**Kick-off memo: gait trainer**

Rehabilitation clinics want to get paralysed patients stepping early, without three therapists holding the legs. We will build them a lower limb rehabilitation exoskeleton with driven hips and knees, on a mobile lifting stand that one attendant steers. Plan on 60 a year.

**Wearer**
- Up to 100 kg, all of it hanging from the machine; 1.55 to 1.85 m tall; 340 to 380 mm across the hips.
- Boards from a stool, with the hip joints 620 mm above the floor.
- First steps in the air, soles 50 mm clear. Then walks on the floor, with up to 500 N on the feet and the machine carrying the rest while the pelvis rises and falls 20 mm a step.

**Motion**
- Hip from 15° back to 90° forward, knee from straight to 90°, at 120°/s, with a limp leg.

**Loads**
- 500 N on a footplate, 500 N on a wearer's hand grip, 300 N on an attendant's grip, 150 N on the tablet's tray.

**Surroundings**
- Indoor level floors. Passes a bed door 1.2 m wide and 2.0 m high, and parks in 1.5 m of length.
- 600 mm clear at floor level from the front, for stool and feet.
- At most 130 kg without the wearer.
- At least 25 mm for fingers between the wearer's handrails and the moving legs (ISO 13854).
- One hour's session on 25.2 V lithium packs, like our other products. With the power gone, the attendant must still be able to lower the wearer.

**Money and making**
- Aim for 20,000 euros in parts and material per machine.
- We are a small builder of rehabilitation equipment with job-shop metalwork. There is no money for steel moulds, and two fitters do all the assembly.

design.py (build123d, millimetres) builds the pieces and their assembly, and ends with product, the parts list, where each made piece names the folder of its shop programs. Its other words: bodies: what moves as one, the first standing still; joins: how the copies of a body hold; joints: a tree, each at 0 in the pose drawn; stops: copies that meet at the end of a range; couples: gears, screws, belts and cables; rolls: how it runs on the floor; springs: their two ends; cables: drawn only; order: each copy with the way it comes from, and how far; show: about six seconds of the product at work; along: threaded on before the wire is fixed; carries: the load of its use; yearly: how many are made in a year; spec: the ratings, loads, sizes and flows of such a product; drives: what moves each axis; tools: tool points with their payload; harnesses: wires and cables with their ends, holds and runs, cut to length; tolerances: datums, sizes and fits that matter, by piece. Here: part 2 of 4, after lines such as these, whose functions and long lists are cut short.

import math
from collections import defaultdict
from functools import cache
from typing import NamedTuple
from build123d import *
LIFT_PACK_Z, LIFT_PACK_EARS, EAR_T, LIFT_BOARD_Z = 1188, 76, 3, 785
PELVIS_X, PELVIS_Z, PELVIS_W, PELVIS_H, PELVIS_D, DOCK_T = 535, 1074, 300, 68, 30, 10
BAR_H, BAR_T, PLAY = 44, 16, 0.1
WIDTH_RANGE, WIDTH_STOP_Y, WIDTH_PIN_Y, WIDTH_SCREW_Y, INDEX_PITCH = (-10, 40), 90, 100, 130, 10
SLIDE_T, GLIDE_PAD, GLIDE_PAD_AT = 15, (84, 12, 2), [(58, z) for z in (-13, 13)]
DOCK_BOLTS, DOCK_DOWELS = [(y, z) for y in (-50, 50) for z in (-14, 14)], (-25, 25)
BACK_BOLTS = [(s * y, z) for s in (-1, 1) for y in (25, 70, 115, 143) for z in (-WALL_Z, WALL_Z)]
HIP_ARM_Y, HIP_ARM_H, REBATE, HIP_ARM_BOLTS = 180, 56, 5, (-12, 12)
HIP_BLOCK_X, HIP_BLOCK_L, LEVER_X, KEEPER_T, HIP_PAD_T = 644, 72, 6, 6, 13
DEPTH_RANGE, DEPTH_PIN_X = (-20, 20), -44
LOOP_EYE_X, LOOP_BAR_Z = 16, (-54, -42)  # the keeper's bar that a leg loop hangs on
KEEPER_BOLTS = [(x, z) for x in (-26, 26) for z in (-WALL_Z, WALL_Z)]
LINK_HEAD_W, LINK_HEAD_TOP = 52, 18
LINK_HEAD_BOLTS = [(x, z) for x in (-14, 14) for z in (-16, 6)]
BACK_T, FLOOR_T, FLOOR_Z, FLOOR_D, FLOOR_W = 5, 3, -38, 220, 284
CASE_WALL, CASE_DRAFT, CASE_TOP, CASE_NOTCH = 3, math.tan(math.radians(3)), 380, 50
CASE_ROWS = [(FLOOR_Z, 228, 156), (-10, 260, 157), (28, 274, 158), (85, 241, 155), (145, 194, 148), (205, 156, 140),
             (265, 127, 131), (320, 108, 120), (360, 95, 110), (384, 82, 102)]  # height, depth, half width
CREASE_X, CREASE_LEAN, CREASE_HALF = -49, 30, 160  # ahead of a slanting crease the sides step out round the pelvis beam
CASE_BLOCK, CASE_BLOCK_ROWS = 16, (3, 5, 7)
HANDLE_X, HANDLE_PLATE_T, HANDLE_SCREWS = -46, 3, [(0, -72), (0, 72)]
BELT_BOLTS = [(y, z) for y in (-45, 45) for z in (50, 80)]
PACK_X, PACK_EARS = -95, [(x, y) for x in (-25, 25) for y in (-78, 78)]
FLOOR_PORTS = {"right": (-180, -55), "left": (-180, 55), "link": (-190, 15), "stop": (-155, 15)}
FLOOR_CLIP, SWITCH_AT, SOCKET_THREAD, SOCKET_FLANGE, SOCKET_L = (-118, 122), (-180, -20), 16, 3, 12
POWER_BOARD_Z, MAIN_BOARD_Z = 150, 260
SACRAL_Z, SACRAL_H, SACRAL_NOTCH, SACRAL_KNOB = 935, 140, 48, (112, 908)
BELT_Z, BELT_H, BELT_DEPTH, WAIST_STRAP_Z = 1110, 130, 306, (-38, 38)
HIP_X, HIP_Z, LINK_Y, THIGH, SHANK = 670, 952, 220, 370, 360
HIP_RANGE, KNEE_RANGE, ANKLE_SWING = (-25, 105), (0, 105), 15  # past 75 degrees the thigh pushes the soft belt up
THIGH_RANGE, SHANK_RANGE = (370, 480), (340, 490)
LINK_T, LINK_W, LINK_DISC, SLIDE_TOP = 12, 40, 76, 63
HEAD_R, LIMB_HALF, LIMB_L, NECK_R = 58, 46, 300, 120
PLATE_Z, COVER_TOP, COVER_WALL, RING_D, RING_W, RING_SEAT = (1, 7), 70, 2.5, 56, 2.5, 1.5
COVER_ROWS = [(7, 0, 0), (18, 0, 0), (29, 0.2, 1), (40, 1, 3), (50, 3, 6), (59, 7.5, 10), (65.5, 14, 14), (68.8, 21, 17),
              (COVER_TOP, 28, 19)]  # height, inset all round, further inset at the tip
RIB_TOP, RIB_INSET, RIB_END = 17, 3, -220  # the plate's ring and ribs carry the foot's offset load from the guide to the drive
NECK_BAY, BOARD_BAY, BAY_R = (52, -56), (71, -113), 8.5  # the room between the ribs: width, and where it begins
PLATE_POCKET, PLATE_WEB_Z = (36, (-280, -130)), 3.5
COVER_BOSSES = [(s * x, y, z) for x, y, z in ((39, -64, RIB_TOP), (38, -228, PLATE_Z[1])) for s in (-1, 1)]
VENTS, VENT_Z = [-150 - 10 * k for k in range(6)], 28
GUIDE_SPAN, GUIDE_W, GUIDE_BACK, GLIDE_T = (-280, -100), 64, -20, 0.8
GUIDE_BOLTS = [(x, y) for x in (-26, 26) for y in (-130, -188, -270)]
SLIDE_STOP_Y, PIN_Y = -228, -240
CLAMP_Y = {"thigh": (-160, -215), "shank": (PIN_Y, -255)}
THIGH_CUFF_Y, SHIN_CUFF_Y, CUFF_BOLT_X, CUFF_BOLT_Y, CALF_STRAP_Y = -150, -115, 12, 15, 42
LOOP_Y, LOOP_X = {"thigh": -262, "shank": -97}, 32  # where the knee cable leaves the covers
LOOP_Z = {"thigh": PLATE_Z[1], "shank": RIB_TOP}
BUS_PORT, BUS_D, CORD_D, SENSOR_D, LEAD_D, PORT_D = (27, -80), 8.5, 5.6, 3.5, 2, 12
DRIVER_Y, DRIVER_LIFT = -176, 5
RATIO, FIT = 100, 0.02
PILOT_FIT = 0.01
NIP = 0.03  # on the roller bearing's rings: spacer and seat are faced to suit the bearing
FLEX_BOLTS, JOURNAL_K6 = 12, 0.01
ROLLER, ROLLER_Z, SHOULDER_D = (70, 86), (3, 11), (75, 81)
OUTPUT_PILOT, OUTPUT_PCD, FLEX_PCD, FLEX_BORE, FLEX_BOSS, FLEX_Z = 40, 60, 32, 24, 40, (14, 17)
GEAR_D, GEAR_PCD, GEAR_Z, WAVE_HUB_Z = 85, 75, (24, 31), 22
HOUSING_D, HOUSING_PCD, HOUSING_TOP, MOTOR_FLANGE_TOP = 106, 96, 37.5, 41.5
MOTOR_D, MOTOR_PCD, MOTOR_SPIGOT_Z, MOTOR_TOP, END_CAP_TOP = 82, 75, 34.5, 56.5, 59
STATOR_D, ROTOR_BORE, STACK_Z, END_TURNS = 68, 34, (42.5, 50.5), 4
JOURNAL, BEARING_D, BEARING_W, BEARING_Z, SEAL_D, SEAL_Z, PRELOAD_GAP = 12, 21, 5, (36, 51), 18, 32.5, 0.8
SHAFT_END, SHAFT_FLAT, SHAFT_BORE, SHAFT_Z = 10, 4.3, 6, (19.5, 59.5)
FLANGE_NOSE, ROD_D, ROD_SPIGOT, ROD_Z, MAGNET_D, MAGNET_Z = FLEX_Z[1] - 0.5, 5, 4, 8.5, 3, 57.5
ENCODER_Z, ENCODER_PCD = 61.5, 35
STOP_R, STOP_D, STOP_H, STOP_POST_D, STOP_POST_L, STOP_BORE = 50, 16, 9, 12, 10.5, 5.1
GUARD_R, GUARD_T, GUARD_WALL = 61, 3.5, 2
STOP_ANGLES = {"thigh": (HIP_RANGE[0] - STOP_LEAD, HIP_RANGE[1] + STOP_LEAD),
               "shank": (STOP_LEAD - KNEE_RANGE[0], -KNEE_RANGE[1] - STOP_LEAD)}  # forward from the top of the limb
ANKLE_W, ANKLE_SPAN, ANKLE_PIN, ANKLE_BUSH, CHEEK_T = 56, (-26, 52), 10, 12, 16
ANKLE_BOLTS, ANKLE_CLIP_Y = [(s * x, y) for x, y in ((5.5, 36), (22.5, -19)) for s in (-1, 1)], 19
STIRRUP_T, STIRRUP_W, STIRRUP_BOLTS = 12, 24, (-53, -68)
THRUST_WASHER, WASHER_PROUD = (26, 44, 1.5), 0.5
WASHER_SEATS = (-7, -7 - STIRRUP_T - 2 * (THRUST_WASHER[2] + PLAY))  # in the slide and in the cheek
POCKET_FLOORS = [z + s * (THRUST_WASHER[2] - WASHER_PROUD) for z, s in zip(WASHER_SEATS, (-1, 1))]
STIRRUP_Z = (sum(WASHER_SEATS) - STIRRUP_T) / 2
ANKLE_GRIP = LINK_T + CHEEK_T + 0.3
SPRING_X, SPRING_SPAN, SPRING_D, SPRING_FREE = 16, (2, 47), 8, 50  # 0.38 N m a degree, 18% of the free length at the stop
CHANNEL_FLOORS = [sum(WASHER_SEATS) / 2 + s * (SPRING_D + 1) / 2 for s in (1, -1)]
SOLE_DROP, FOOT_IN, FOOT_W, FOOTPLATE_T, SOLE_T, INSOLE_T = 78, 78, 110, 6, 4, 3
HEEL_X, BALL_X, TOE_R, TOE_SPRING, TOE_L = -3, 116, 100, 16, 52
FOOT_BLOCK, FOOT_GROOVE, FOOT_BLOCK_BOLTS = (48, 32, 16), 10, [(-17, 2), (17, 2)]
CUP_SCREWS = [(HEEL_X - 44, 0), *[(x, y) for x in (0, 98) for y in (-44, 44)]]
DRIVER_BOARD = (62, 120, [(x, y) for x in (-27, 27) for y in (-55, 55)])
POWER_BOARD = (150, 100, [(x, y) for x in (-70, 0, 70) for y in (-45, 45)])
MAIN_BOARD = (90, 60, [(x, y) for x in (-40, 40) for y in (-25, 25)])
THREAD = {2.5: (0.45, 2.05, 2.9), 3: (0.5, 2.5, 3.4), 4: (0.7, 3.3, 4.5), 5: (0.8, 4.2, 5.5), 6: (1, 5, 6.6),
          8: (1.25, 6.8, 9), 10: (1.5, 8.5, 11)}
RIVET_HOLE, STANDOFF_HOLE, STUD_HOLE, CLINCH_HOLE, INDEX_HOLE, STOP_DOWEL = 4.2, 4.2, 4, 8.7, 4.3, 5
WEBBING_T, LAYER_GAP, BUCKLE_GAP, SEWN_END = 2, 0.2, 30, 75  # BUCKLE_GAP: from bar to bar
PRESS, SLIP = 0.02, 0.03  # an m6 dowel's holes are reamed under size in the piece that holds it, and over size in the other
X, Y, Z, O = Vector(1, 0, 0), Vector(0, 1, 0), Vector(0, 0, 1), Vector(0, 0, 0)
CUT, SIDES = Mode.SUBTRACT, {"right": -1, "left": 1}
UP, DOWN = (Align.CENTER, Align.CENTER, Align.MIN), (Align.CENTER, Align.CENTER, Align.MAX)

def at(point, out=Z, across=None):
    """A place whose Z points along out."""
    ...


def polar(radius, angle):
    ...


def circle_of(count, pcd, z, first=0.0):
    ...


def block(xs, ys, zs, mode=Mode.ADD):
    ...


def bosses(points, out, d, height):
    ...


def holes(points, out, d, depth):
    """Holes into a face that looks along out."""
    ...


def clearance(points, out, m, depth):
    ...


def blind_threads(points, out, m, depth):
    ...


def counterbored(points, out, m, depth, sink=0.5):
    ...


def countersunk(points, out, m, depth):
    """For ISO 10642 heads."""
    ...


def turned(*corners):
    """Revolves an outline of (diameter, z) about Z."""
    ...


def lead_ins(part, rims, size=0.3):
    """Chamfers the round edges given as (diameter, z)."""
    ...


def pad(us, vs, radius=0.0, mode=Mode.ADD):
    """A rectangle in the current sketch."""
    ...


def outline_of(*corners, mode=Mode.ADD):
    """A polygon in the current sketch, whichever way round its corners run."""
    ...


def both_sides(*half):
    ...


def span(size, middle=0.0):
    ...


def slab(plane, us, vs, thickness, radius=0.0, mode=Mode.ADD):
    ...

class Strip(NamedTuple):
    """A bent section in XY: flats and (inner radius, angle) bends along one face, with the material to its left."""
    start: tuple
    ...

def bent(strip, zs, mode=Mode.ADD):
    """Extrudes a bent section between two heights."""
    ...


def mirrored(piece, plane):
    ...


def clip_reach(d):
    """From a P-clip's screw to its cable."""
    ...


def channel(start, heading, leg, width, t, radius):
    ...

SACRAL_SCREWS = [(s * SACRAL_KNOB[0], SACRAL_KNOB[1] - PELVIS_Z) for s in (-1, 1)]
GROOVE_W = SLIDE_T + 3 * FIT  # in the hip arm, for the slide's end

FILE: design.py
def make_pelvis_beam():
    web, wall = PELVIS_D - BAR_T, (PELVIS_H - BAR_H) / 2
    with BuildPart() as p:
        block((-PELVIS_D, 0), span(PELVIS_W), span(PELVIS_H))
        block((-BAR_T - PLAY, 0), span(PELVIS_W), span(BAR_H), CUT)
        blind_threads([(0, y, z) for y, z in BACK_BOLTS], X, 5, 14)
        holes([(-PELVIS_D, y, z) for y, z in DOCK_BOLTS], -X, 8, web)
        holes([(-PELVIS_D, y, 0) for y in DOCK_DOWELS], -X, 8 - PRESS, web)
        holes([(-PELVIS_D, y, 0) for y in span(2 * WIDTH_STOP_Y)], -X, STOP_DOWEL - PRESS, web)
        holes([(-BAR_T / 2, s * y, -PELVIS_H / 2) for s in (-1, 1) for y in (WIDTH_PIN_Y, WIDTH_SCREW_Y)], -Z, 8, wall)
    return p.part


def settings(travel):
    return range(travel[0], travel[1] + 1, INDEX_PITCH)


def make_pelvis_slide():
    """Its faces run on glide pads; its edges are greased."""
    half, end = (BAR_H - PLAY) / 2, HIP_ARM_Y + REBATE
    length, width, t = GLIDE_PAD
    with BuildPart() as p:
        block(span(SLIDE_T), (2 - WIDTH_RANGE[0], end), (-half, half))
        with BuildSketch(Plane.YZ):
            with Locations((WIDTH_STOP_Y - sum(WIDTH_RANGE) / 2, 0)):
                SlotOverall(WIDTH_RANGE[1] - WIDTH_RANGE[0] + STOP_DOWEL, 8)
        extrude(amount=BAR_T, both=True, mode=CUT)
        for s in (-1, 1):
            for y, z in GLIDE_PAD_AT:
                slab(Plane.YZ.offset(s * (BAR_T / 2 - t)), span(length, y), span(width, z), s * t, 4, CUT)
        holes([(0, WIDTH_PIN_Y - v, -half) for v in settings(WIDTH_RANGE)], -Z, INDEX_HOLE, 6)
        blind_threads([(0, end, z) for z in HIP_ARM_BOLTS], Y, 8, 18)
    return p.part


def make_glide_pad():
    length, width, t = GLIDE_PAD
    with BuildPart() as p:
        slab(Plane.XY, span(length - 0.3), span(width - 0.3), t, 4)
    return p.part


def make_hip_arm():
    """Z points outward; the hip block slides on the tenon, to bring the hip's axis onto the wearer's."""
    middle, flare, half = HIP_BLOCK_X - PELVIS_X, (4, 20), (BAR_H - PLAY) / 2
    with BuildPart() as p:
        with BuildSketch() as s:
            pad((-BAR_T - 10, flare[0]), span(HIP_ARM_H))
            outline_of((flare[0], -HIP_ARM_H / 2), (flare[1], -half), (flare[1], half), (flare[0], HIP_ARM_H / 2))
            pad((flare[1], middle + HIP_BLOCK_L / 2), (-half, half))
            fillet(s.vertices().filter_by_position(Axis.X, flare[0] - 1, flare[1] + 1), 12)
            fillet(s.vertices().group_by(Axis.X)[0] + s.vertices().group_by(Axis.X)[-1], 3)
            with Locations((middle + sum(DEPTH_RANGE) / 2, 0)):
                SlotOverall(DEPTH_RANGE[1] - DEPTH_RANGE[0] + STOP_DOWEL, 8, mode=CUT)
        extrude(amount=BAR_T)
        block(span(GROOVE_W, -BAR_T / 2), span(HIP_ARM_H), (0, REBATE), CUT)  # its flanks pass the leg's torque to the slide
        countersunk([(-BAR_T / 2, y, BAR_T) for y in HIP_ARM_BOLTS], Z, 8, BAR_T)
        for s in (-1, 1):
            holes([(middle + DEPTH_PIN_X + v, s * half, BAR_T / 2) for v in settings(DEPTH_RANGE)], Y * s, INDEX_HOLE, 6)
    return p.part


def make_hip_block_right():
    """About the middle of its outer face."""
    depth, half = LINK_Y - HIP_ARM_Y, HIP_BLOCK_L / 2
    with BuildPart() as p:
        with BuildSketch() as s:
            outline_of((half, -PELVIS_H / 2), (half, PELVIS_H / 2), (-half, PELVIS_H / 2), (-half, 4), (-half - 28, -26), (-half - 28, -PELVIS_H / 2))
            corners = s.vertices().sort_by_distance((-half, 4, 0))
            fillet(corners[1:], 2)
            fillet(s.vertices().sort_by_distance((-half, 4, 0))[0], 10)
        extrude(amount=-depth)
        block(span(200), span(BAR_H), (-depth, BAR_T + PLAY - depth), CUT)
        slab(Plane.XY, span(LINK_HEAD_W), (-PELVIS_H, LINK_HEAD_TOP), -LINK_T, 7, CUT)
        holes([(x, y, -LINK_T) for x, y in LINK_HEAD_BOLTS], Z, 6, depth - LINK_T - BAR_T)
        blind_threads([(x, y, -depth) for x, y in KEEPER_BOLTS], -Z, 5, 10)
        holes([Z * -LINK_T], Z, STOP_DOWEL - PRESS, depth - LINK_T - BAR_T)
        for x, s in ((LEVER_X, 1), (DEPTH_PIN_X, -1)):
            holes([(x, s * PELVIS_H / 2, BAR_T / 2 - depth)], Y * s, 8, (PELVIS_H - BAR_H) / 2)
    return p.part


def make_hip_block_left():
    return mirrored(make_hip_block_right(), Plane.YZ)


def make_hip_keeper():
    """Closes the block's channel. The leg loop hangs in its lower eye; the front eye takes a further 50 mm strap, which is not fitted."""
    front = HIP_BLOCK_L / 2 + 18
    with BuildPart() as p:
        with BuildSketch() as s:
            pad((-HIP_BLOCK_L / 2, front), span(PELVIS_H))
            pad((2 * LOOP_EYE_X - front, front), (LOOP_BAR_Z[0], 0))
            fillet(s.vertices(), 6)
            with Locations((HIP_BLOCK_L / 2 + 8, 0)):
                SlotOverall(54, 7, rotation=90, mode=CUT)
            pad(span(56, LOOP_EYE_X), (LOOP_BAR_Z[1], LOOP_BAR_Z[1] + 6), 2.9, CUT)
        extrude(amount=KEEPER_T / 2, both=True)
        clearance([(x, y, KEEPER_T / 2) for x, y in KEEPER_BOLTS], Z, 5, KEEPER_T)
    return p.part


def make_hip_pad():
    with BuildPart() as p:
        slab(Plane.XY, span(HIP_BLOCK_L), span(PELVIS_H), HIP_PAD_T, 6)
    return p.part


def make_clamp_lever():
    """From its tip."""
    with BuildPart() as p:
        turned((0, 0), (6.5, 0), (8, 0.75), (8, 15), (26, 15), (26, 28), (22, 32), (0, 32))
        with BuildSketch(Plane.XZ) as s:
            outline_of((-4, 24), (-13, 24), (-17, 96), (-10, 96))
            fillet(s.vertices().group_by(Axis.Y)[-1], 3)
        extrude(amount=5, both=True)
    return p.part


def case_section(z, depth, half, radius):
    with BuildSketch(Plane.XY.offset(z)) as s:
        outline_of(*[(x, k * (half + x * CASE_DRAFT)) for x, k in ((40, 1), (-depth, 1), (-depth, -1), (40, -1))])
        fillet(s.vertices().group_by(Axis.X)[0], radius)
    return s.sketch


CASE_LID = Plane((HANDLE_X, 0, CASE_TOP + HANDLE_X * CASE_DRAFT), (1, 0, CASE_DRAFT), (-CASE_DRAFT, 0, 1))


def case_body(wall=0):
    """The back unit's skin, or the room inside it."""
    sections = []
    for below, (z, depth, half), above in zip(CASE_ROWS[:1] + CASE_ROWS, CASE_ROWS, CASE_ROWS[1:] + CASE_ROWS[-1:]):
        slope = (above[1] - below[1]) / (above[0] - below[0])
        sections.append(case_section(z, depth - wall * math.hypot(1, slope), half - wall, 50 - wall))
    with BuildPart() as p:
        loft(sections)
        split(bisect_by=CASE_LID.offset(-wall), keep=Keep.BOTTOM)
        fillet(p.faces().sort_by(Axis.Z)[-1].edges().sort_by(Axis.X)[:-1], 14 - wall)
        with BuildPart():
            extrude(case_section(FLOOR_Z, 20 - CREASE_X, CREASE_HALF - wall, 5), 170, dir=Z)
            for s in (-1, 1):
                ramp = Plane((CREASE_X, s * (CREASE_HALF - 5), FLOOR_Z), z_dir=X.rotate(Axis.Y, CREASE_LEAN) - Y * 2 * s)
                split(bisect_by=ramp.offset(wall))
    return p.part


def case_seats():
    """Where the case is screwed to its blocks; Z points out through the wall."""
    for k in CASE_BLOCK_ROWS:
        below, (z, _, half), above = CASE_ROWS[k - 1:k + 2]
        for s in (-1, 1):
            yield at((-CASE_BLOCK / 2, s * (half - CASE_WALL - CASE_BLOCK * CASE_DRAFT - PLAY), z),
                     (0, s * (above[0] - below[0]), below[2] - above[2]), X)


def make_back_case():
    with BuildPart() as p:
        add(case_body())
        add(case_body(CASE_WALL), mode=CUT)
        split(bisect_by=Plane.YZ.offset(-0.5), keep=Keep.BOTTOM)
        holes([(-BAR_T / 2, 200, 0)], Y, CASE_NOTCH, 400)
        with Locations(*case_seats()):
            Cylinder(THREAD[4][2] / 2, 4 * CASE_WALL, mode=CUT)
        with Locations(CASE_LID):
            clearance(HANDLE_SCREWS, Z, 5, CASE_WALL)
    return p.part


def make_case_block():
    with BuildPart() as p:
        Box(CASE_BLOCK, CASE_BLOCK, 24, align=DOWN)
        blind_threads([O], Z, 4, 10)
        holes([(CASE_BLOCK / 2, 0, -18)], X, 4, CASE_BLOCK)
    return p.part


CASE_BLOCK_SCREWS = [(seat * Pos(CASE_BLOCK / 2 + BACK_T, 0, -18)).position for seat in case_seats()]


def make_carry_handle():
    lean = Plane(O, Y, (0.8, 0, 0.6))
    with BuildPart() as p:
        with BuildLine(lean) as bow:
            FilletPolyline((-72, -12), (-72, 50), (72, 50), (72, -12), radius=28)
        line = bow.wire()
        with BuildSketch(Plane(line @ 0, Y, line % 0)):
            Ellipse(9, 13)
        sweep(path=line)
        split(bisect_by=Plane.XY)
        holes(HANDLE_SCREWS, -Z, 5, 9)
    return p.part


def make_handle_plate():
    """Spreads the handle's pull to the case's walls"""
    with BuildPart() as p:
        slab(Plane.XY, (-22, 42), span(168), -HANDLE_PLATE_T, 31)
        clearance(HANDLE_SCREWS, Z, 5, HANDLE_PLATE_T)
    return p.part


def make_back_plate():
    with BuildPart() as p:
        with BuildSketch(Plane.YZ) as s:
            outline_of(*both_sides(*[(half, z) for z, _, half in CASE_ROWS[:1] + CASE_ROWS[2:]]))
            fillet(s.vertices().filter_by_position(Axis.Y, 0, 400), 30)
            fillet(s.vertices().group_by(Axis.Y)[0], 3)
        extrude(amount=BACK_T)
        countersunk([(BACK_T, y, z) for y, z in BACK_BOLTS], X, 5, BACK_T)
        countersunk(CASE_BLOCK_SCREWS, X, 4, BACK_T)
        clearance([(0, y, z) for y, z in BELT_BOLTS], -X, 5, BACK_T)
        for board, height in ((POWER_BOARD, POWER_BOARD_Z), (MAIN_BOARD, MAIN_BOARD_Z)):
            holes([(0, y, height + z) for y, z in board[2]], -X, STANDOFF_HOLE, BACK_T)
    return p.part


def make_back_pad():
    with BuildPart() as p:
        with BuildSketch(Plane.YZ) as s:
            outline_of(*both_sides((148, 106), (102, 372)))
            fillet(s.vertices(), 30)
        extrude(amount=20)
    return p.part


PACK_FLOOR = Strip((-FLOOR_D, 0), 0, FLOOR_T, (FLOOR_D - PELVIS_D - DOCK_T - 2 * FLOOR_T, (FLOOR_T, 90), 64))


def make_pack_floor():
    """Y is up, Z to the right."""
    with BuildPart() as p:
        bent(PACK_FLOOR, span(FLOOR_W))
        fillet(p.edges().filter_by(Axis.Y).group_by(Axis.X)[0], 47)
        holes([(x, 0, -y) for x, y in FLOOR_PORTS.values()], -Y, SOCKET_THREAD + 0.3, FLOOR_T)
        holes([(PACK_X + x, 0, y) for x, y in PACK_EARS], -Y, STUD_HOLE, FLOOR_T)
        clearance([(FLOOR_CLIP[0], 0, y) for y in span(2 * FLOOR_CLIP[1])], -Y, 4, FLOOR_T)
        holes([X * PACK_X], -Y, 16, FLOOR_T)  # for the charger's plug
        block(span(19.2, SWITCH_AT[0]), (0, FLOOR_T), span(12.9, -SWITCH_AT[1]), CUT)
        clearance([(-PELVIS_D - DOCK_T, z - FLOOR_Z, y) for y, z in DOCK_BOLTS], X, 8, FLOOR_T)
    return p.part


def make_main_battery():
    with BuildPart() as p:
        slab(Plane.XY, span(76), span(140), 72, 6)
        slab(Plane.XY, span(66), span(170), EAR_T, 5)
        clearance(PACK_EARS, -Z, 4, EAR_T)
        holes([O], -Z, 6, 9)  # charging socket
    return p.part


def make_panel_socket():
    with BuildPart() as p:
        turned((0, -SOCKET_L), (SOCKET_THREAD, -SOCKET_L), (SOCKET_THREAD, 0), (21, 0), (21, SOCKET_FLANGE), (0, SOCKET_FLANGE))
        lead_ins(p, [(21, SOCKET_FLANGE), (SOCKET_THREAD, -SOCKET_L)], 0.8)
    return p.part


def make_rocker_switch():
    with BuildPart() as p:
        block(span(21), span(15), (0, 2))
        with BuildSketch(Plane.XZ):
            outline_of((-8.3, 2), (8.3, 2), (8.3, 5.1), (-8.3, 3.1))
        extrude(amount=5, both=True)
        block(span(19), span(12.7), (-11, 0))
        block(span(7.8), span(4.8), (-17.1, -11))
    return p.part


SACRAL_SHELL = channel((44, 163), 180, 44, 326, 3, 35)
SACRAL_PAD = channel((44, 160), 180, 41, 320, 15, 20)


def make_sacral_shell():
    flat = SACRAL_SHELL.steps[2] / 2
    with BuildPart() as p:
        bent(SACRAL_SHELL, span(SACRAL_H))
        for s in (-1, 1):  # the thigh cuffs swing back under the wings
            block((0, 50), (s * (flat - 2), s * HIP_ARM_Y), (-SACRAL_H / 2, SACRAL_NOTCH - SACRAL_H / 2), CUT)
        fillet(p.edges().filter_by(Axis.Y).group_by(Axis.X)[-1], 5)
        holes([(0, y, z + PELVIS_Z - SACRAL_Z) for y, z in SACRAL_SCREWS], -X, CLINCH_HOLE, SACRAL_SHELL.t)
    return p.part


def band(strip, width):
    with BuildPart() as p:
        bent(strip, span(width))
    return p.part


def make_sacral_pad():
    return band(SACRAL_PAD, SACRAL_H)


WAIST_BELT = Strip((BELT_DEPTH - 125 + polar(125, 3)[0], 25 + polar(125, 3)[1]), 93, 3,
                   ((122, 87), 91, (87, 90), 120, (87, 90), 91, (122, 90), 50))  # it opens beside the buckles
BELT_PAD = Strip((BELT_DEPTH - 125 + polar(122, 3)[0], 25 + polar(122, 3)[1]), 93, 8, ((114, 87), 91, (79, 85)))
WAIST_STRAP = Strip((BELT_DEPTH + WEBBING_T, BUCKLE_GAP / 2), 90, WEBBING_T, (10, (125, 90), 35)).doubled(140, 0)

# The wearer sits in two padded leg loops. Each leans from under the seat bone up to a sewn ring, the tab, on its hip keeper
# A loop is built about the middle of its top: X is forward, Y up its slope.
SEAT_LEAN, SEAT_BUCKLE_AT, TAB_SIDE = 45, (92, -75), 50
SEAT_STRAP = Strip((SEAT_BUCKLE_AT[0], SEAT_BUCKLE_AT[1] + BUCKLE_GAP / 2), 90, WEBBING_T,
                   (10, (50, 90), 80, (50, 90), 50, (65, 90), 50, (65, 90), 10)).doubled(SEWN_END, 240)
SEAT_PAD = Strip((WEBBING_T - SEAT_BUCKLE_AT[0], -50), 270, 10, (50, (55, 90), 50, (55, 90), 50))
# A tab is built on its bar's top, a layer in from the outer face: X is outward, Y up. Its ends overlap along two sides.
TAB_STEP = WEBBING_T + LAYER_GAP
TAB_CORNER = Vector(-TAB_STEP, -WEBBING_T - 2 * polar(TAB_SIDE, SEAT_LEAN)[1])
SEAT_TAB = Strip((TAB_CORNER.X + WEBBING_T, TAB_CORNER.Y + TAB_SIDE), 270, WEBBING_T,
                 (TAB_SIDE, (WEBBING_T, -90 - SEAT_LEAN), TAB_SIDE, (WEBBING_T, -90), TAB_SIDE, (WEBBING_T, -SEAT_LEAN), TAB_STEP,
                  (WEBBING_T, -90), -TAB_CORNER.Y - WEBBING_T, (WEBBING_T + TAB_STEP, -90 - SEAT_LEAN), TAB_SIDE))
SEAT_TOP = TAB_CORNER - Vector(*polar(TAB_SIDE / 2, -SEAT_LEAN)) - Vector(*polar(WEBBING_T, SEAT_LEAN))


def make_waist_belt():
    with BuildPart() as p:
        bent(WAIST_BELT, span(BELT_H))
        clearance([(0, y, z + PELVIS_Z - BELT_Z) for y, z in BELT_BOLTS], -X, 5, WAIST_BELT.t)
    return p.part


def make_belt_pad():
    return band(BELT_PAD, BELT_H - 6)


def make_waist_strap():
    return band(WAIST_STRAP, 50)


def make_seat_strap():
    return band(SEAT_STRAP, 50)


def make_seat_tab():
    return band(SEAT_TAB, 50)


def make_seat_pad():
    return band(SEAT_PAD, 80)


def make_belt_plate():
    with BuildPart() as p:
        slab(Plane.YZ, span(112), (39, 91), 3, 8)
        clearance([(0, y, z) for y, z in BELT_BOLTS], -X, 5, 3)
    return p.part


def make_lumbar_pad():
    """Covers the belt plate; the screws' heads lie deep in its holes"""
    with BuildPart() as p:
        slab(Plane.YZ, span(124), (31, 99), 10, 12)
        holes([(0, y, z) for y, z in BELT_BOLTS], -X, 10, 10)
    return p.part


def make_buckle(width):
    """The webbing runs along X, with its outer face on z = 0. It turns round a bar at each end and comes back under a lip."""
    bar = BUCKLE_GAP / 2
    with BuildPart() as p:
        slab(Plane.XY.offset(-WEBBING_T), span(BUCKLE_GAP + 20), span(width + 8), 9, 4)
        chamfer(p.edges().group_by(Axis.Z)[-1], 1.5)
        for s in (-1, 1):
            block((s * (bar - 4.5), s * (bar + 6.5)), span(width + 1), span(20), CUT)
            block((s * bar, s * (bar + 10)), span(width + 1), (-WEBBING_T, 2.6), CUT)
            block(span(14), (s * (width / 2 + 1), s * width), span(20), CUT)  # for the fingers that release it
        bosses([(x, -width / 2 - 1, WEBBING_T) for x in (-bar, bar)], Y, 2 * WEBBING_T, width + 2)
    return p.part


# ---------------------------------------------------------------- Limbs
def limb_outline(z, inset=0.0, short=0.0):
    """The head's circle, blended into a limb with a round tip."""
    blend = Vector(LIMB_HALF + NECK_R, -math.sqrt((HEAD_R + NECK_R) ** 2 - (LIMB_HALF + NECK_R) ** 2))
    neck, half, tip = blend.normalized() * (HEAD_R - inset), LIMB_HALF - inset, LIMB_HALF - LIMB_L + short
    with BuildSketch(Plane.XY.offset(z)) as s:
        with BuildLine():
            ThreePointArc((neck.X, neck.Y), (0, HEAD_R - inset), (-neck.X, neck.Y))
            RadiusArc((-neck.X, neck.Y), (-half, blend.Y), NECK_R + inset)
            Line((-half, blend.Y), (-half, tip))
            ThreePointArc((-half, tip), (0, tip - half), (half, tip))
            Line((half, tip), (half, blend.Y))
            RadiusArc((half, blend.Y), (neck.X, neck.Y), NECK_R + inset)
        make_face()
    return s.sketch


@cache
def cover_shell():
    inside = [(PLATE_Z[1] - 1, COVER_WALL, 0)]
    for below, (z, inset, short), above in zip(COVER_ROWS, COVER_ROWS[1:], COVER_ROWS[2:]):
        lean = math.atan2(above[1] - below[1], above[0] - below[0])
        inside.append((z - COVER_WALL * math.sin(lean), inset + COVER_WALL * math.cos(lean), short))
    inside.append((COVER_TOP - COVER_WALL, *COVER_ROWS[-1][1:]))
    with BuildPart() as p:
        loft([limb_outline(*row) for row in COVER_ROWS])
        loft([limb_outline(*row) for row in inside], mode=CUT)
        for x, y, z in COVER_BOSSES:
            slab(Plane.XY.offset(z), (x - math.copysign(4.5, x), math.copysign(LIMB_HALF - 1, x)), span(9, y), 12, 1)
        holes(COVER_BOSSES, -Z, 4, 10)
        holes([Z * COVER_TOP], Z, RING_D, RING_SEAT)
        holes([Z * COVER_TOP], Z, RING_D - 6, COVER_WALL + 1)
    return p.part


def cable_notch(plane, middle, d, floor=PLATE_Z[1]):
    with BuildSketch(plane) as notch:
        with Locations((middle, PLATE_Z[1])):
            SlotCenterToCenter(d + 2 + 2 * (floor - PLATE_Z[1]), d + 2, rotation=90)
    extrude(notch.sketch, 5, both=True, mode=CUT)


@cache
def make_thigh_cover_right():
    with BuildPart() as p:
        add(cover_shell())
        cable_notch(Plane.YZ.offset(-LIMB_HALF), LOOP_Y["thigh"], BUS_D)
        with BuildSketch(Plane.YZ.offset(LIMB_HALF)):
            with Locations(*[(y, VENT_Z) for y in VENTS]):
                SlotOverall(18, 2.5, rotation=90)
        extrude(amount=8, both=True, mode=CUT)
    return p.part


@cache
def make_shank_cover_right():
    with BuildPart() as p:
        add(cover_shell())
        cable_notch(Plane.YZ.offset(-LIMB_HALF), LOOP_Y["shank"], BUS_D, LOOP_Z["shank"])
        cable_notch(Plane.XZ.offset(LIMB_L - 2), clip_reach(LEAD_D), LEAD_D + 3)
        out = Vector(*polar(1, 78))
        holes([out * HEAD_R + Z * VENT_Z], out, 6, 5)  # breather
    return p.part


def make_thigh_cover_left():
    return mirrored(make_thigh_cover_right(), Plane.YZ)


def make_shank_cover_left():
    return mirrored(make_shank_cover_right(), Plane.YZ)


def make_light_ring():
    """Light guide over the status lamps of the encoder board."""
    with BuildPart() as p:
        turned((36, -RING_SEAT), (RING_D - 0.3, -RING_SEAT), (RING_D - 0.3, 0.5), (RING_D - 2 * RING_W, 0.5), (RING_D - 2 * RING_W, -0.5), (36, -0.5))
    return p.part


def make_joint_cap():
    rim = RING_D / 2 - RING_W - 0.15
    with BuildPart() as p:
        with BuildSketch(Plane.XZ):
            with BuildLine():
                Polyline((0, 2), (0, -0.5), (rim, -0.5), (rim, 0.7))
                TangentArc((0, 2), (rim, 0.7), tangent=(1, 0))
            make_face()
        revolve(axis=Axis.Z)
    return p.part


def stop_places(limb, forward):
    return [(*polar(STOP_R, 90 - forward * a), PLATE_Z[0]) for a in STOP_ANGLES[limb]]


def loop_screw(limb, forward):
    """The screw of the clip that holds the knee cable."""
    return -forward * LOOP_X, LOOP_Y[limb] + clip_reach(BUS_D) * (1 if limb == "thigh" else -1), LOOP_Z[limb]


def housing_bolts(z):
    return circle_of(8, HOUSING_PCD, z, 22.5)


def housing_dowel(z):
    return circle_of(1, HOUSING_PCD, z, 90)


def make_limb_plate():
    """One plate serves thigh and shank, right and left."""
    low, top = PLATE_Z
    with BuildPart() as p:
        extrude(limb_outline(low), top - low, dir=Z)
        frame = limb_outline(0, RIB_INSET)
        with BuildSketch(Plane.XY.offset(top)):
            add(frame)
            pad(span(2 * LIMB_HALF), (-LIMB_L, RIB_END), mode=CUT)
            for width, start in (NECK_BAY, BOARD_BAY):
                pad(span(width), (-LIMB_L, start), BAY_R, CUT)
            with Locations((0, BUS_PORT[1])):
                SlotCenterToCenter(2 * BUS_PORT[0], 2 * BAY_R, mode=CUT)
        extrude(amount=RIB_TOP - top, dir=Z)
        slab(Plane.XY.offset(PLATE_WEB_Z), span(PLATE_POCKET[0]), PLATE_POCKET[1], top, BAY_R, CUT)
        holes([Z * RIB_TOP], Z, ROLLER[1], RIB_TOP - ROLLER_Z[0])
        holes([Z * top], Z, SHOULDER_D[1], top)
        blind_threads(housing_bolts(RIB_TOP), Z, 4, 12)
        blind_threads([loop_screw("shank", s) for s in (-1, 1)], Z, 4, 6)
        holes([loop_screw("thigh", s) for s in (-1, 1)], Z, 4, top)
        holes(housing_dowel(RIB_TOP), Z, 3 + SLIP, RIB_TOP)
        holes([q for limb in STOP_ANGLES for q in stop_places(limb, 1) + stop_places(limb, -1)[:1]], -Z, 5, RIB_TOP)
        holes([(x, y, top) for x, y in GUIDE_BOLTS], Z, 5, top)
        holes([(x, DRIVER_Y + y, top) for x, y in DRIVER_BOARD[2]], Z, 3, top)
        clearance(COVER_BOSSES, Z, 3, RIB_TOP)
        holes([(x, y, top) for x, y in both_sides(BUS_PORT)], Z, PORT_D, top)
    return p.part


def make_slide_guide():
    wall, back = (GUIDE_W - LINK_W) / 2, -LINK_T - GUIDE_BACK
    cuff_bolts = [(x, y, GUIDE_BACK) for x in span(2 * CUFF_BOLT_X) for y in (SHIN_CUFF_Y, *span(2 * CUFF_BOLT_Y, THIGH_CUFF_Y))]
    with BuildPart() as p:
        slab(Plane.XY.offset(GUIDE_BACK), span(GUIDE_W), GUIDE_SPAN, PLATE_Z[0] - GUIDE_BACK, 4)
        block(span(LINK_W), GUIDE_SPAN, (-LINK_T - PLAY, PLATE_Z[0]), CUT)
        counterbored([(x, y, GUIDE_BACK) for x, y in GUIDE_BOLTS], -Z, 5, PLATE_Z[0] - GUIDE_BACK, 2)
        holes(cuff_bolts, -Z, 5, back)
        holes([(0, SLIDE_STOP_Y, GUIDE_BACK)], -Z, STOP_DOWEL - PRESS, back)
        for s in (-1, 1):
            holes([(s * GUIDE_W / 2, y, -LINK_T / 2) for ys in CLAMP_Y.values() for y in ys], X * s, 8, wall)
    return p.part


def make_glide_strip():
    with BuildPart() as p:
        slab(Plane.XY.offset(PLATE_Z[0]), span(LINK_W - 2), GUIDE_SPAN, -GLIDE_T, 3)
    return p.part


def output_dowel(z):
    return circle_of(1, OUTPUT_PCD, z, 90)


def guard_screws(z):
    return circle_of(4, OUTPUT_PCD, z, 45)

def output_seat():
    """Where a link takes a drive's output flange."""
    holes([O], Z, OUTPUT_PILOT, 3)
    counterbored(circle_of(8, OUTPUT_PCD, -LINK_T, 22.5), -Z, 5, LINK_T)
    holes(output_dowel(0), Z, 4 + SLIP, LINK_T)
    holes(guard_screws(0), Z, 3, LINK_T)


def telescope(lengths):
    """A slide's stop slot and index holes, for these lengths of the limb."""
    with BuildSketch() as slot:
        with Locations((0, sum(lengths) / 2 + SLIDE_STOP_Y)):
            SlotOverall(lengths[1] - lengths[0] + STOP_DOWEL, 8, rotation=90)
    extrude(slot.sketch, -LINK_T, mode=CUT)
    for s in (-1, 1):
        holes([(s * (LINK_W - PLAY) / 2, v + PIN_Y, -LINK_T / 2) for v in settings(lengths)], X * s, INDEX_HOLE, 6)


def make_hip_link_right():
    x, y, half = HIP_BLOCK_X - HIP_X, PELVIS_Z - HIP_Z, (LINK_HEAD_W - PLAY) / 2
    with BuildPart() as p:
        with BuildSketch() as s:
            outline_of((LINK_W / 2, 0), (LINK_W / 2, HEAD_R), (x + half, 86), (x + half, y + LINK_HEAD_TOP), (x - half, y + LINK_HEAD_TOP),
                       (x - half, 90), (-32, 82), (-LINK_W / 2, HEAD_R), (-LINK_W / 2, 0))
            Circle(LINK_DISC / 2)
            fillet(s.vertices().filter_by_position(Axis.Y, 20, 200), 8)
        extrude(amount=-LINK_T)
        output_seat()
        countersunk([(x + u, y + v) for u, v in LINK_HEAD_BOLTS], Z, 6, LINK_T)
        slab(Plane.XY, span(13, x), span(5, y + 10), -1.5, 2.2, CUT)
        holes([O], Z, 4, LINK_T)  # for the cable's clip
    return p.part


def make_hip_link_left():
    return mirrored(make_hip_link_right(), Plane.YZ)


def make_thigh_slide():
    """About the knee."""
    with BuildPart() as p:
        with BuildSketch() as s:
            pad(span(LINK_W - PLAY), (0, THIGH_RANGE[0] - SLIDE_TOP))
            Circle(LINK_DISC / 2)
            fillet(s.vertices().filter_by_position(Axis.Y, 20, 400), 8)
        extrude(amount=-LINK_T)
        output_seat()
        telescope(THIGH_RANGE)
    return p.part


def ankle_pocket(floor, seat, channel_floor):
    """Room for stirrup, springs and a thrust washer, from the face between slide and cheek. The flanks of its mouth end the swing."""
    def mouth(y):
        return STIRRUP_W / 2 / math.cos(math.radians(ANKLE_SWING)) - y * math.tan(math.radians(ANKLE_SWING)), y

    with BuildSketch(Plane.XY.offset(-LINK_T)) as room:
        pad(span(2 * SPRING_X + 13), (-13.5, 25), 2.5)
        outline_of(*both_sides(mouth(-30), mouth(-5)))
    extrude(room.sketch, floor + LINK_T, mode=CUT)
    with BuildSketch(Plane.XY.offset(-LINK_T)) as channels:
        for x in span(2 * SPRING_X):
            pad(span(SPRING_D + 1, x), (0, SPRING_SPAN[1] - 1))
            with Locations((x, SPRING_SPAN[1] - 2.5)):
                SlotCenterToCenter(SPRING_D + 1, 5)
    extrude(channels.sketch, channel_floor + LINK_T, mode=CUT)
    holes([Z * -LINK_T], Z * -(seat + LINK_T), THRUST_WASHER[1] + 0.2, abs(seat + LINK_T))


def make_shank_slide():
    """About the ankle."""
    with BuildPart() as p:
        with BuildSketch() as s:
            outline_of(*both_sides((ANKLE_W / 2, ANKLE_SPAN[0]), (ANKLE_W / 2, SPRING_SPAN[1] + 1), ((LINK_W - PLAY) / 2, SPRING_SPAN[1] + 9),
                                   ((LINK_W - PLAY) / 2, SHANK_RANGE[0] - SLIDE_TOP)))
            fillet(s.vertices().filter_by_position(Axis.Y, 0, 400), 8)
            fillet(s.vertices().group_by(Axis.Y)[0], 4)
        extrude(amount=-LINK_T)
        telescope(SHANK_RANGE)
        ankle_pocket(POCKET_FLOORS[0], WASHER_SEATS[0], CHANNEL_FLOORS[0])
        holes([O], Z, ANKLE_PIN, LINK_T)
        countersunk(ANKLE_BOLTS, Z, 4, LINK_T)
        holes([Y * ANKLE_CLIP_Y], Z, 4, LINK_T)
    return p.part


def make_thumb_screw(m, length, neck, knob):
    """From its tip."""
    top = length + neck + 12
    with BuildPart() as p:
        turned((0, 0), (m - 1.5, 0), (m, 0.75), (m, length), (m + 4, length), (m + 4, length + neck), (knob, length + neck), (knob, top), (0, top))
        lead_ins(p, [(knob, top), (knob, length + neck)], 1.5)
    return p.part


def make_plunger_body():
    """From the face of the slide."""
    with BuildPart() as p:
        with BuildSketch(Plane.XY.offset(12)):
            RegularPolygon(5, 6, major_radius=False)
        extrude(amount=14)
        bosses([Z * 0.5], Z, 8, 12)
        holes([O], -Z, 4.05, 26)
        holes([Z * 13], -Z, 6.5, 8)
    return p.part


def make_plunger_pin():
    with BuildPart() as p:
        turned((0, -5), (3, -5), (4, -4.5), (4, 13), (6, 13), (6, 15), (4, 15), (4, 26), (10, 26), (11, 29), (18, 32), (18, 37), (14, 39), (0, 39))
    return p.part


def ring(bore, d, zs):
    with BuildPart() as p:
        turned((bore, zs[0]), (d, zs[0]), (d, zs[1]), (bore, zs[1]))
    return p.part


def make_stop_post():
    collar = STOP_POST_D + 1.5
    with BuildPart() as p:
        turned((STOP_BORE, 0), (STOP_POST_D, 0), (STOP_POST_D, STOP_H), (collar, STOP_H), (collar, STOP_POST_L), (STOP_BORE, STOP_POST_L))
    return p.part


def make_stop_buffer():
    return ring(STOP_POST_D, STOP_D, (0, STOP_H))


def make_stop_guard():
    """A cup on the link, within whose skirt the stop posts run, so that no finger gets between them and the link"""
    back, inside = -LINK_T - GUARD_T, 2 * (GUARD_R - GUARD_WALL)
    with BuildPart() as p:
        turned((0, back), (2 * GUARD_R, back), (2 * GUARD_R, 0), (inside, 0), (inside, back + GUARD_WALL), (LINK_DISC, back + GUARD_WALL),
               (LINK_DISC, -LINK_T), (0, -LINK_T))
        fillet(p.edges().filter_by(GeomType.CIRCLE).group_by(Axis.Z)[0], GUARD_WALL)
        block(span(LINK_W + 2), (0, GUARD_R), (-LINK_T, 0), CUT)
        countersunk(guard_screws(back), -Z, 3, GUARD_T)
        clearance([Z * back], -Z, 4, GUARD_T)
    return p.part


# ---------------------------------------------------------------- Drive
def make_output_flange():
    seat, pilot, nose = ROLLER[0] - PILOT_FIT, OUTPUT_PILOT - 3 * FIT, FLANGE_NOSE
    with BuildPart() as p:
        turned((0, -2.5), (pilot, -2.5), (pilot, 0), (seat, 0), (seat, ROLLER_Z[1]), (SHOULDER_D[0], ROLLER_Z[1]), (SHOULDER_D[0], FLEX_Z[0] - 1),
               (FLEX_BOSS, FLEX_Z[0] - 1), (FLEX_BOSS, FLEX_Z[0]), (FLEX_BORE - FIT, FLEX_Z[0]), (FLEX_BORE - FIT, nose), (0, nose))
        lead_ins(p, [(pilot, -2.5), (seat, 0), (FLEX_BORE, nose)], 0.5)
        holes(circle_of(8, OUTPUT_PCD, 0, 22.5), -Z, 5, FLEX_Z[0])
        holes(output_dowel(0), -Z, 4 - PRESS, FLEX_Z[0])
        blind_threads(circle_of(FLEX_BOLTS, FLEX_PCD, FLEX_Z[0]), Z, 4, 8.5)
        holes([Z * nose], Z, ROD_SPIGOT, nose - ROD_Z + 1)
        holes([Z * nose], Z, ROD_SPIGOT - 0.2, nose - ROD_Z + 2)
    return p.part


def make_bearing_spacer():
    return ring(ROLLER[0] + PLAY, SHOULDER_D[0], (0, ROLLER_Z[0] + NIP))


O_RING_Z = HOUSING_TOP - 1.15


def make_gear_housing():
    """Its spigot enters the plate's bearing seat and clamps the outer ring."""
    pilot, nose = ROLLER[1] - PILOT_FIT, ROLLER_Z[1] - NIP
    with BuildPart() as p:
        turned((pilot, RIB_TOP), (HOUSING_D, RIB_TOP), (HOUSING_D, HOUSING_TOP), (GEAR_D + 4, HOUSING_TOP), (GEAR_D + 4, O_RING_Z), (GEAR_D, O_RING_Z),
               (GEAR_D, GEAR_Z[0]), (67, GEAR_Z[0]), (67, FLEX_Z[1]), (SHOULDER_D[1], FLEX_Z[1]), (SHOULDER_D[1], nose), (pilot, nose))
        lead_ins(p, [(pilot, nose), (GEAR_D, O_RING_Z)])
        holes(circle_of(12, GEAR_PCD, GEAR_Z[0]), Z, 3, GEAR_Z[0] - FLEX_Z[1])
        clearance(housing_bolts(HOUSING_TOP), Z, 4, HOUSING_TOP)
        holes(housing_dowel(HOUSING_TOP), Z, 3 - PRESS, HOUSING_TOP)
    return p.part


def make_motor_housing():
    low, step, floor, pilot = SEAL_Z - 1, MOTOR_SPIGOT_Z, BEARING_Z[0] + BEARING_W, GEAR_D - PILOT_FIT
    with BuildPart() as p:
        turned((14, low), (67, low), (67, step), (pilot, step), (pilot, HOUSING_TOP), (HOUSING_D, HOUSING_TOP), (HOUSING_D, MOTOR_FLANGE_TOP),
               (MOTOR_D, MOTOR_FLANGE_TOP), (MOTOR_D, MOTOR_TOP), (STATOR_D, MOTOR_TOP), (STATOR_D, STACK_Z[0]), (STATOR_D - 2, STACK_Z[0]),
               (STATOR_D - 2, floor), (BEARING_D, floor), (BEARING_D, BEARING_Z[0]), (SEAL_D, BEARING_Z[0]), (SEAL_D, SEAL_Z), (14, SEAL_Z))
        lead_ins(p, [(pilot, step), (STATOR_D, MOTOR_TOP), (BEARING_D, floor), (SEAL_D, BEARING_Z[0])])
        with BuildSketch(Plane.XY.offset(floor)):  # room for the end turns
            Circle(STATOR_D / 2 - 1.5)
            Circle(20, mode=CUT)
        extrude(amount=STACK_Z[0] - END_TURNS - 1 - floor, mode=CUT)
        block(span(16), (-MOTOR_D, -20), (STACK_Z[1] - 1, MOTOR_TOP), CUT)  # way out for the leads
        clearance(housing_bolts(MOTOR_FLANGE_TOP), Z, 4, MOTOR_FLANGE_TOP - HOUSING_TOP)
        holes(housing_dowel(MOTOR_FLANGE_TOP), Z, 3 + PLAY, MOTOR_FLANGE_TOP - HOUSING_TOP)  # the dowel only points the leads down the limb
        blind_threads(circle_of(4, MOTOR_PCD, MOTOR_TOP, 45), Z, 3, 7)
    return p.part


def encoder_screws(z):
    return circle_of(3, ENCODER_PCD, z, 90)


def make_end_cap():
    low, step, lip, pilot = BEARING_Z[1], MOTOR_TOP - 1.5, BEARING_Z[1] + BEARING_W + PRELOAD_GAP, STATOR_D - PILOT_FIT
    with BuildPart() as p:
        turned((BEARING_D, low), (27, low), (27, step), (pilot, step), (pilot, MOTOR_TOP), (MOTOR_D, MOTOR_TOP), (MOTOR_D, END_CAP_TOP),
               (SEAL_D, END_CAP_TOP), (SEAL_D, lip), (BEARING_D, lip))
        lead_ins(p, [(BEARING_D, low), (pilot, step)])
        clearance(circle_of(4, MOTOR_PCD, END_CAP_TOP, 45), Z, 3, END_CAP_TOP - MOTOR_TOP)
        holes(encoder_screws(END_CAP_TOP), Z, 2.5, END_CAP_TOP - step)
    return p.part


def make_rotor_shaft():
    (low, top), end, drum = SHAFT_Z, SHAFT_END - PILOT_FIT, ROTOR_BORE - 3 * FIT
    groove, shoulder = WAVE_HUB_Z - 1.05, BEARING_Z[0] + BEARING_W  # DIN 6799 groove 8
    journal = JOURNAL + JOURNAL_K6
    with BuildPart() as p:
        turned((SHAFT_BORE, low), (end, low), (end, groove), (8, groove), (8, WAVE_HUB_Z), (end, WAVE_HUB_Z), (end, GEAR_Z[1]), (journal, GEAR_Z[1]),
               (journal, shoulder), (14.5, shoulder), (14.5, shoulder + 0.5), (36, shoulder + 0.5), (36, STACK_Z[0]), (drum, STACK_Z[0]),
               (drum, STACK_Z[1]), (14.5, STACK_Z[1]), (14.5, BEARING_Z[1]), (journal, BEARING_Z[1]), (journal, MAGNET_Z), (end, MAGNET_Z),
               (end, top), (SHAFT_BORE, top))
        lead_ins(p, [(end, low), (JOURNAL, GEAR_Z[1]), (drum, STACK_Z[1]), (JOURNAL, MAGNET_Z), (end, top)])
        block((SHAFT_FLAT, JOURNAL), span(JOURNAL), (low, GEAR_Z[1] - 1), CUT)
    return p.part


def make_encoder_rod():
    """Pressed into the flange up to its shoulder; the pocket centres the magnet and sets its gap."""
    spigot, pocket, top = ROD_SPIGOT + PRESS, MAGNET_D + PLAY, MAGNET_Z + 1.5
    with BuildPart() as p:
        turned((0, ROD_Z), (spigot, ROD_Z), (spigot, FLANGE_NOSE), (ROD_D, FLANGE_NOSE), (ROD_D, top), (pocket, top), (pocket, MAGNET_Z), (0, MAGNET_Z))
        lead_ins(p, [(spigot, ROD_Z)])
    return p.part


def make_roller_inner_ring():
    with BuildPart() as p:
        turned((ROLLER[0], 0), (76, 0), (76, 2), (80, 4), (76, 6), (76, 8), (ROLLER[0], 8))
        lead_ins(p, [(ROLLER[0], 0), (ROLLER[0], 8)], 0.5)
    return p.part


def make_roller_outer_ring():
    with BuildPart() as p:
        turned((ROLLER[1], 0), (ROLLER[1], 8), (77, 8), (77, 5.55), (80.1, 4), (77, 2.45), (77, 0))
        lead_ins(p, [(ROLLER[1], 0), (ROLLER[1], 8)], 0.5)
    return p.part


def make_flexspline():
    low, boss = FLEX_Z
    with BuildPart() as p:
        turned((FLEX_BORE, low), (62.6, low), (62.6, GEAR_Z[1]), (61.4, GEAR_Z[1]), (61.4, low + 0.6), (FLEX_BOSS, low + 0.6), (FLEX_BOSS, boss), (FLEX_BORE, boss))
        lead_ins(p, [(FLEX_BORE, low)], 0.5)
        clearance(circle_of(FLEX_BOLTS, FLEX_PCD, boss), Z, 4, boss - low)
    return p.part


def make_circular_spline():
    with BuildPart() as p:
        add(ring(62.8, GEAR_D, GEAR_Z))
        lead_ins(p, [(GEAR_D, GEAR_Z[0])], 0.5)
        clearance(circle_of(12, GEAR_PCD, GEAR_Z[1]), Z, 3, GEAR_Z[1] - GEAR_Z[0])
    return p.part


def make_wave_generator():
    top = GEAR_Z[1]
    with BuildPart() as p:
        turned((SHAFT_END, WAVE_HUB_Z), (20, WAVE_HUB_Z), (20, top - 4), (45, top - 4), (45, top - 6.3), (61.2, top - 6.3), (61.2, top), (SHAFT_END, top))
        lead_ins(p, [(SHAFT_END, top)], 0.4)
        block((SHAFT_FLAT + FIT, 7), span(8), (WAVE_HUB_Z, top - 1.5))
    return p.part


def make_stator():
    low, top = STACK_Z
    with BuildPart() as p:
        turned((46, low - END_TURNS), (64, low - END_TURNS), (64, low), (STATOR_D - 0.05, low), (STATOR_D - 0.05, top), (64, top),
               (64, top + END_TURNS), (46, top + END_TURNS), (46, top), (44, top), (44, low), (46, low))
        lead_ins(p, [(STATOR_D, low)], 0.4)
    return p.part


def make_rotor():
    with BuildPart() as p:
        add(ring(ROTOR_BORE, 43, STACK_Z))
        lead_ins(p, [(ROTOR_BORE, STACK_Z[0])], 0.4)
    return p.part


def make_shaft_seal():
    """Its rubber rim and lip are drawn as fitted"""
    with BuildPart() as p:
        turned((JOURNAL, 0), (SEAL_D - 0.8, 0), (SEAL_D, 0.4), (SEAL_D, 3), (13, 3), (JOURNAL, 1))
    return p.part


def make_ring_magnet():
    with BuildPart() as p:
        add(ring(SHAFT_END + FIT, 17, (0, 2)))
        lead_ins(p, [(SHAFT_END, 0)], 0.3)
    return p.part


def make_o_ring():
    with BuildPart() as p:
        Torus((GEAR_D + 1.5) / 2, 0.75)
    return p.part


def make_disc_magnet():
    with BuildPart() as p:
        bosses([O], Z, MAGNET_D, 2)
    return p.part


# ---------------------------------------------------------------- Cuffs: Y points from the guide's back to the leg, X the way the shell curls
CUFF_T, THIGH_BUCKLE_AT = 6, (-124, 88)  # at rated torque the thigh shell bears 80 MPa at its screws, the shin band 110 at its slot
THIGH_SHELL = Strip((-56, 0), 0, CUFF_T, (76, (62, 90), 40, (62, 50)))
THIGH_STRAP = Strip((THIGH_BUCKLE_AT[0], THIGH_BUCKLE_AT[1] - BUCKLE_GAP / 2), 270, WEBBING_T,
                    (10, (55, 90), 87, (60, 90), 40, (60, 90), 87, (55, 90), 10)).doubled(SEWN_END, 170)
THIGH_PAD = Strip((THIGH_BUCKLE_AT[0] + WEBBING_T, THIGH_BUCKLE_AT[1] - 1), 270, 8, (24, (47, 90), 87, (52, 90), 40, (52, 90), 87, (47, 90), 24))
SHIN_R, SHIN_WRAP, CALF_BACK = 50, 40, -48
SHIN_BEND = Vector(40, CUFF_T + SHIN_R)  # the centre of the band's first bend
SHIN_FRONT, SHIN_MIDDLE = SHIN_BEND.X + SHIN_R, SHIN_BEND.Y + 15
SHIN_RIVETS, SHIN_SLOT_W, SHIN_SLOT = [(y, z) for y in span(16, SHIN_MIDDLE) for z in span(26)], 8, (-80, -28)
SHIN_BAND = Strip((-24, 0), 0, CUFF_T, (24 + SHIN_BEND.X, (SHIN_R, 90), 30, (SHIN_R, 25)))
SHIN_PLATE = Strip(tuple(SHIN_BEND + polar(SHIN_R, -SHIN_WRAP)), 90 - SHIN_WRAP, 3, ((47, SHIN_WRAP), 30, (47, SHIN_WRAP)))
SHIN_PAD = Strip(tuple(SHIN_BEND + polar(47, -80)), 10, 6, ((41, 80), 30, (41, 80)))
CALF_STRAP = Strip((CALF_BACK, SHIN_MIDDLE - BUCKLE_GAP / 2), 270, WEBBING_T,
                   (10, (40, 90), 46, (SHIN_R, 90), 30, (SHIN_R, 90), 46, (40, 90), 10)).doubled(60, 140)
CALF_PAD = Strip((38, SHIN_MIDDLE + 65), 180, 6, (44, (34, 90), 50, (34, 90), 44))
THIGH_CUFF_BOLTS, THIGH_RIVETS = ([(x, 0, z) for x in xs for z in span(2 * CUFF_BOLT_Y)] for xs in (span(2 * CUFF_BOLT_X), [-46]))


def make_thigh_shell():
    with BuildPart() as p:
        bent(THIGH_SHELL, span(60))
        fillet(p.edges().filter_by(Axis.Y).group_by(Axis.X)[0], 10)
        clearance(THIGH_CUFF_BOLTS, -Y, 5, THIGH_SHELL.t)
        holes(THIGH_RIVETS, -Y, RIVET_HOLE, THIGH_SHELL.t)
    return p.part


def make_thigh_strap():
    with BuildPart() as p:
        bent(THIGH_STRAP, span(50))
        holes(THIGH_CUFF_BOLTS, -Y, 11, THIGH_SHELL.t + THIGH_STRAP.t)  # the screws' heads bear on the shell
        holes(THIGH_RIVETS, -Y, RIVET_HOLE, THIGH_SHELL.t + THIGH_STRAP.t)
    return p.part


def make_thigh_pad():
    return band(THIGH_PAD, 70)


def make_shin_band():
    (first, last), outside = SHIN_SLOT, SHIN_R + CUFF_T + 1
    with BuildPart() as p:
        bent(SHIN_BAND, span(44))
        fillet(p.edges().filter_by(Axis.Y).group_by(Axis.X)[0], 8)
        with BuildPart(mode=CUT) as slot:
            bent(Strip(tuple(SHIN_BEND + polar(outside, first)), first + 90, CUFF_T + 2, ((SHIN_R - 1, last - first),)), span(SHIN_SLOT_W))
            fillet(slot.edges().filter_by(GeomType.LINE).filter_by(Plane.XY), SHIN_SLOT_W / 2 - 0.2)
        clearance([X * x for x in span(2 * CUFF_BOLT_X)], -Y, 5, CUFF_T)
        holes([(SHIN_FRONT, y, z) for y, z in SHIN_RIVETS], -X, RIVET_HOLE, CUFF_T)
    return p.part


def make_shin_plate():
    with BuildPart() as p:
        bent(SHIN_PLATE, span(130))
        holes([(SHIN_FRONT, y, z) for y, z in SHIN_RIVETS] + [(SHIN_FRONT, SHIN_MIDDLE, z) for z in span(2 * CALF_STRAP_Y)], X, RIVET_HOLE, SHIN_PLATE.t)
    return p.part


def make_shin_pad():
    return band(SHIN_PAD, 140)


def make_calf_strap():
    with BuildPart() as p:
        bent(CALF_STRAP, span(38))
        holes([(SHIN_FRONT, SHIN_MIDDLE)], -X, RIVET_HOLE, CALF_STRAP.t)
    return p.part


def make_calf_pad():
    return band(CALF_PAD, 46)


# ---------------------------------------------------------------- Ankle and foot
def make_stirrup():
    """Its tongue and its stem lean on the thrust washers, against the moment of the foot's load."""
    with BuildPart() as p:
        with BuildSketch() as s:
            outline_of(*both_sides((STIRRUP_W / 2, 1 - SOLE_DROP), (STIRRUP_W / 2, -8), (SPRING_X + SPRING_D / 2 + 0.5, -8),
                                   (SPRING_X + SPRING_D / 2 + 0.5, SPRING_SPAN[0]), (9.8, SPRING_SPAN[0]), (5.5, THRUST_WASHER[1] / 2)))
            fillet([v for v in s.vertices() if abs(v.X) < SPRING_X and v.Y > -9], 2.7)
        extrude(amount=STIRRUP_T)
        holes([O], -Z, ANKLE_BUSH, STIRRUP_T)
        countersunk([Y * y for y in STIRRUP_BOLTS], -Z, 6, STIRRUP_T)
    return p.part


def make_ankle_cheek():
    with BuildPart() as p:
        slab(Plane.XY.offset(-LINK_T), span(ANKLE_W), ANKLE_SPAN, -CHEEK_T, 4)
        ankle_pocket(POCKET_FLOORS[1], WASHER_SEATS[1], CHANNEL_FLOORS[1])
        holes([Z * -LINK_T], Z, ANKLE_PIN, CHEEK_T)
        holes([(x, y, -LINK_T) for x, y in ANKLE_BOLTS], Z, 4, CHEEK_T)
    return p.part


def make_thrust_washer():
    return ring(*THRUST_WASHER[:2], (0, THRUST_WASHER[2]))


def make_ankle_pin():
    d, groove = ANKLE_PIN - 2 * FIT, -ANKLE_GRIP  # DIN 6799 groove 8
    with BuildPart() as p:
        turned((0, 2), (14, 2), (14, 0), (d, 0), (d, groove), (8, groove), (8, groove - 1.05), (d, groove - 1.05), (d, groove - 3), (0, groove - 3))
        lead_ins(p, [(d, groove - 3), (14, 2)], 0.5)
    return p.part


def make_ankle_spring():
    return ring(SPRING_D / 2, SPRING_D, (0, SPRING_SPAN[1] - SPRING_SPAN[0]))


def make_foot_block():
    (width, height, outer), face = FOOT_BLOCK, STIRRUP_Z + STIRRUP_T
    with BuildPart() as p:
        with BuildSketch(Plane.XY.offset(outer)) as s:
            pad(span(width), (-SOLE_DROP, height - SOLE_DROP))
            fillet(s.vertices().group_by(Axis.Y)[-1], 12)
        extrude(amount=face - FOOT_GROOVE - outer)
        block(span(STIRRUP_W + PLAY), (-SOLE_DROP, 0), (face - FOOT_GROOVE, face), CUT)
        blind_threads([(0, y, face) for y in STIRRUP_BOLTS], -Z, 6, 15)
        blind_threads([(x, -SOLE_DROP, z) for x, z in FOOT_BLOCK_BOLTS], -Y, 6, 16)
    return p.part


def foot_layer(below, t, width=FOOT_W):
    """A layer whose top lies so far below the footplate's. X is forward, Y up."""
    return Strip((HEEL_X - width / 2, -below - t), 0, t, (BALL_X - HEEL_X + width / 2, (TOE_R + below, TOE_SPRING), TOE_L - (FOOT_W - width) / 2))


FOOTPLATE, SOLE = foot_layer(0, FOOTPLATE_T), foot_layer(FOOTPLATE_T, SOLE_T)


def tread(part, strip, width=FOOT_W):
    bent(strip, span(width))
    corners = part.edges().filter_by(lambda e: abs(e.length - strip.t) < 0.01).sort_by(Axis.X)
    fillet(corners[:2] + corners[-2:], strip.steps[-1] - 1)


def side_tab(below, t):
    """The wing of a layer that lies under the foot block."""
    edge = FOOT_IN + FOOT_BLOCK[2]
    with BuildSketch(Plane.XZ.offset(below)) as wing:
        outline_of((-30, edge), (30, edge), (76, 30), (-42, 30))
        fillet(wing.vertices().group_by(Axis.Y)[-1], 6)
    extrude(wing.sketch, t)


TAB_SCREWS = [(x, -FOOTPLATE_T, FOOT_IN + z) for x, z in FOOT_BLOCK_BOLTS]


def make_footplate_right():
    with BuildPart() as p:
        tread(p, FOOTPLATE)
        side_tab(0, FOOTPLATE_T)
        countersunk(TAB_SCREWS, -Y, 6, FOOTPLATE_T)
        holes([(x, 0, z) for x, z in CUP_SCREWS], Y, 3, FOOTPLATE_T)
    return p.part


def make_footplate_left():
    return mirrored(make_footplate_right(), Plane.XY)


def make_sole_right():
    with BuildPart() as p:
        tread(p, SOLE)
        side_tab(FOOTPLATE_T, SOLE_T)
        holes(TAB_SCREWS, Y, 14, SOLE_T)  # the sunk screws pass
    return p.part


def make_sole_left():
    return mirrored(make_sole_right(), Plane.XY)
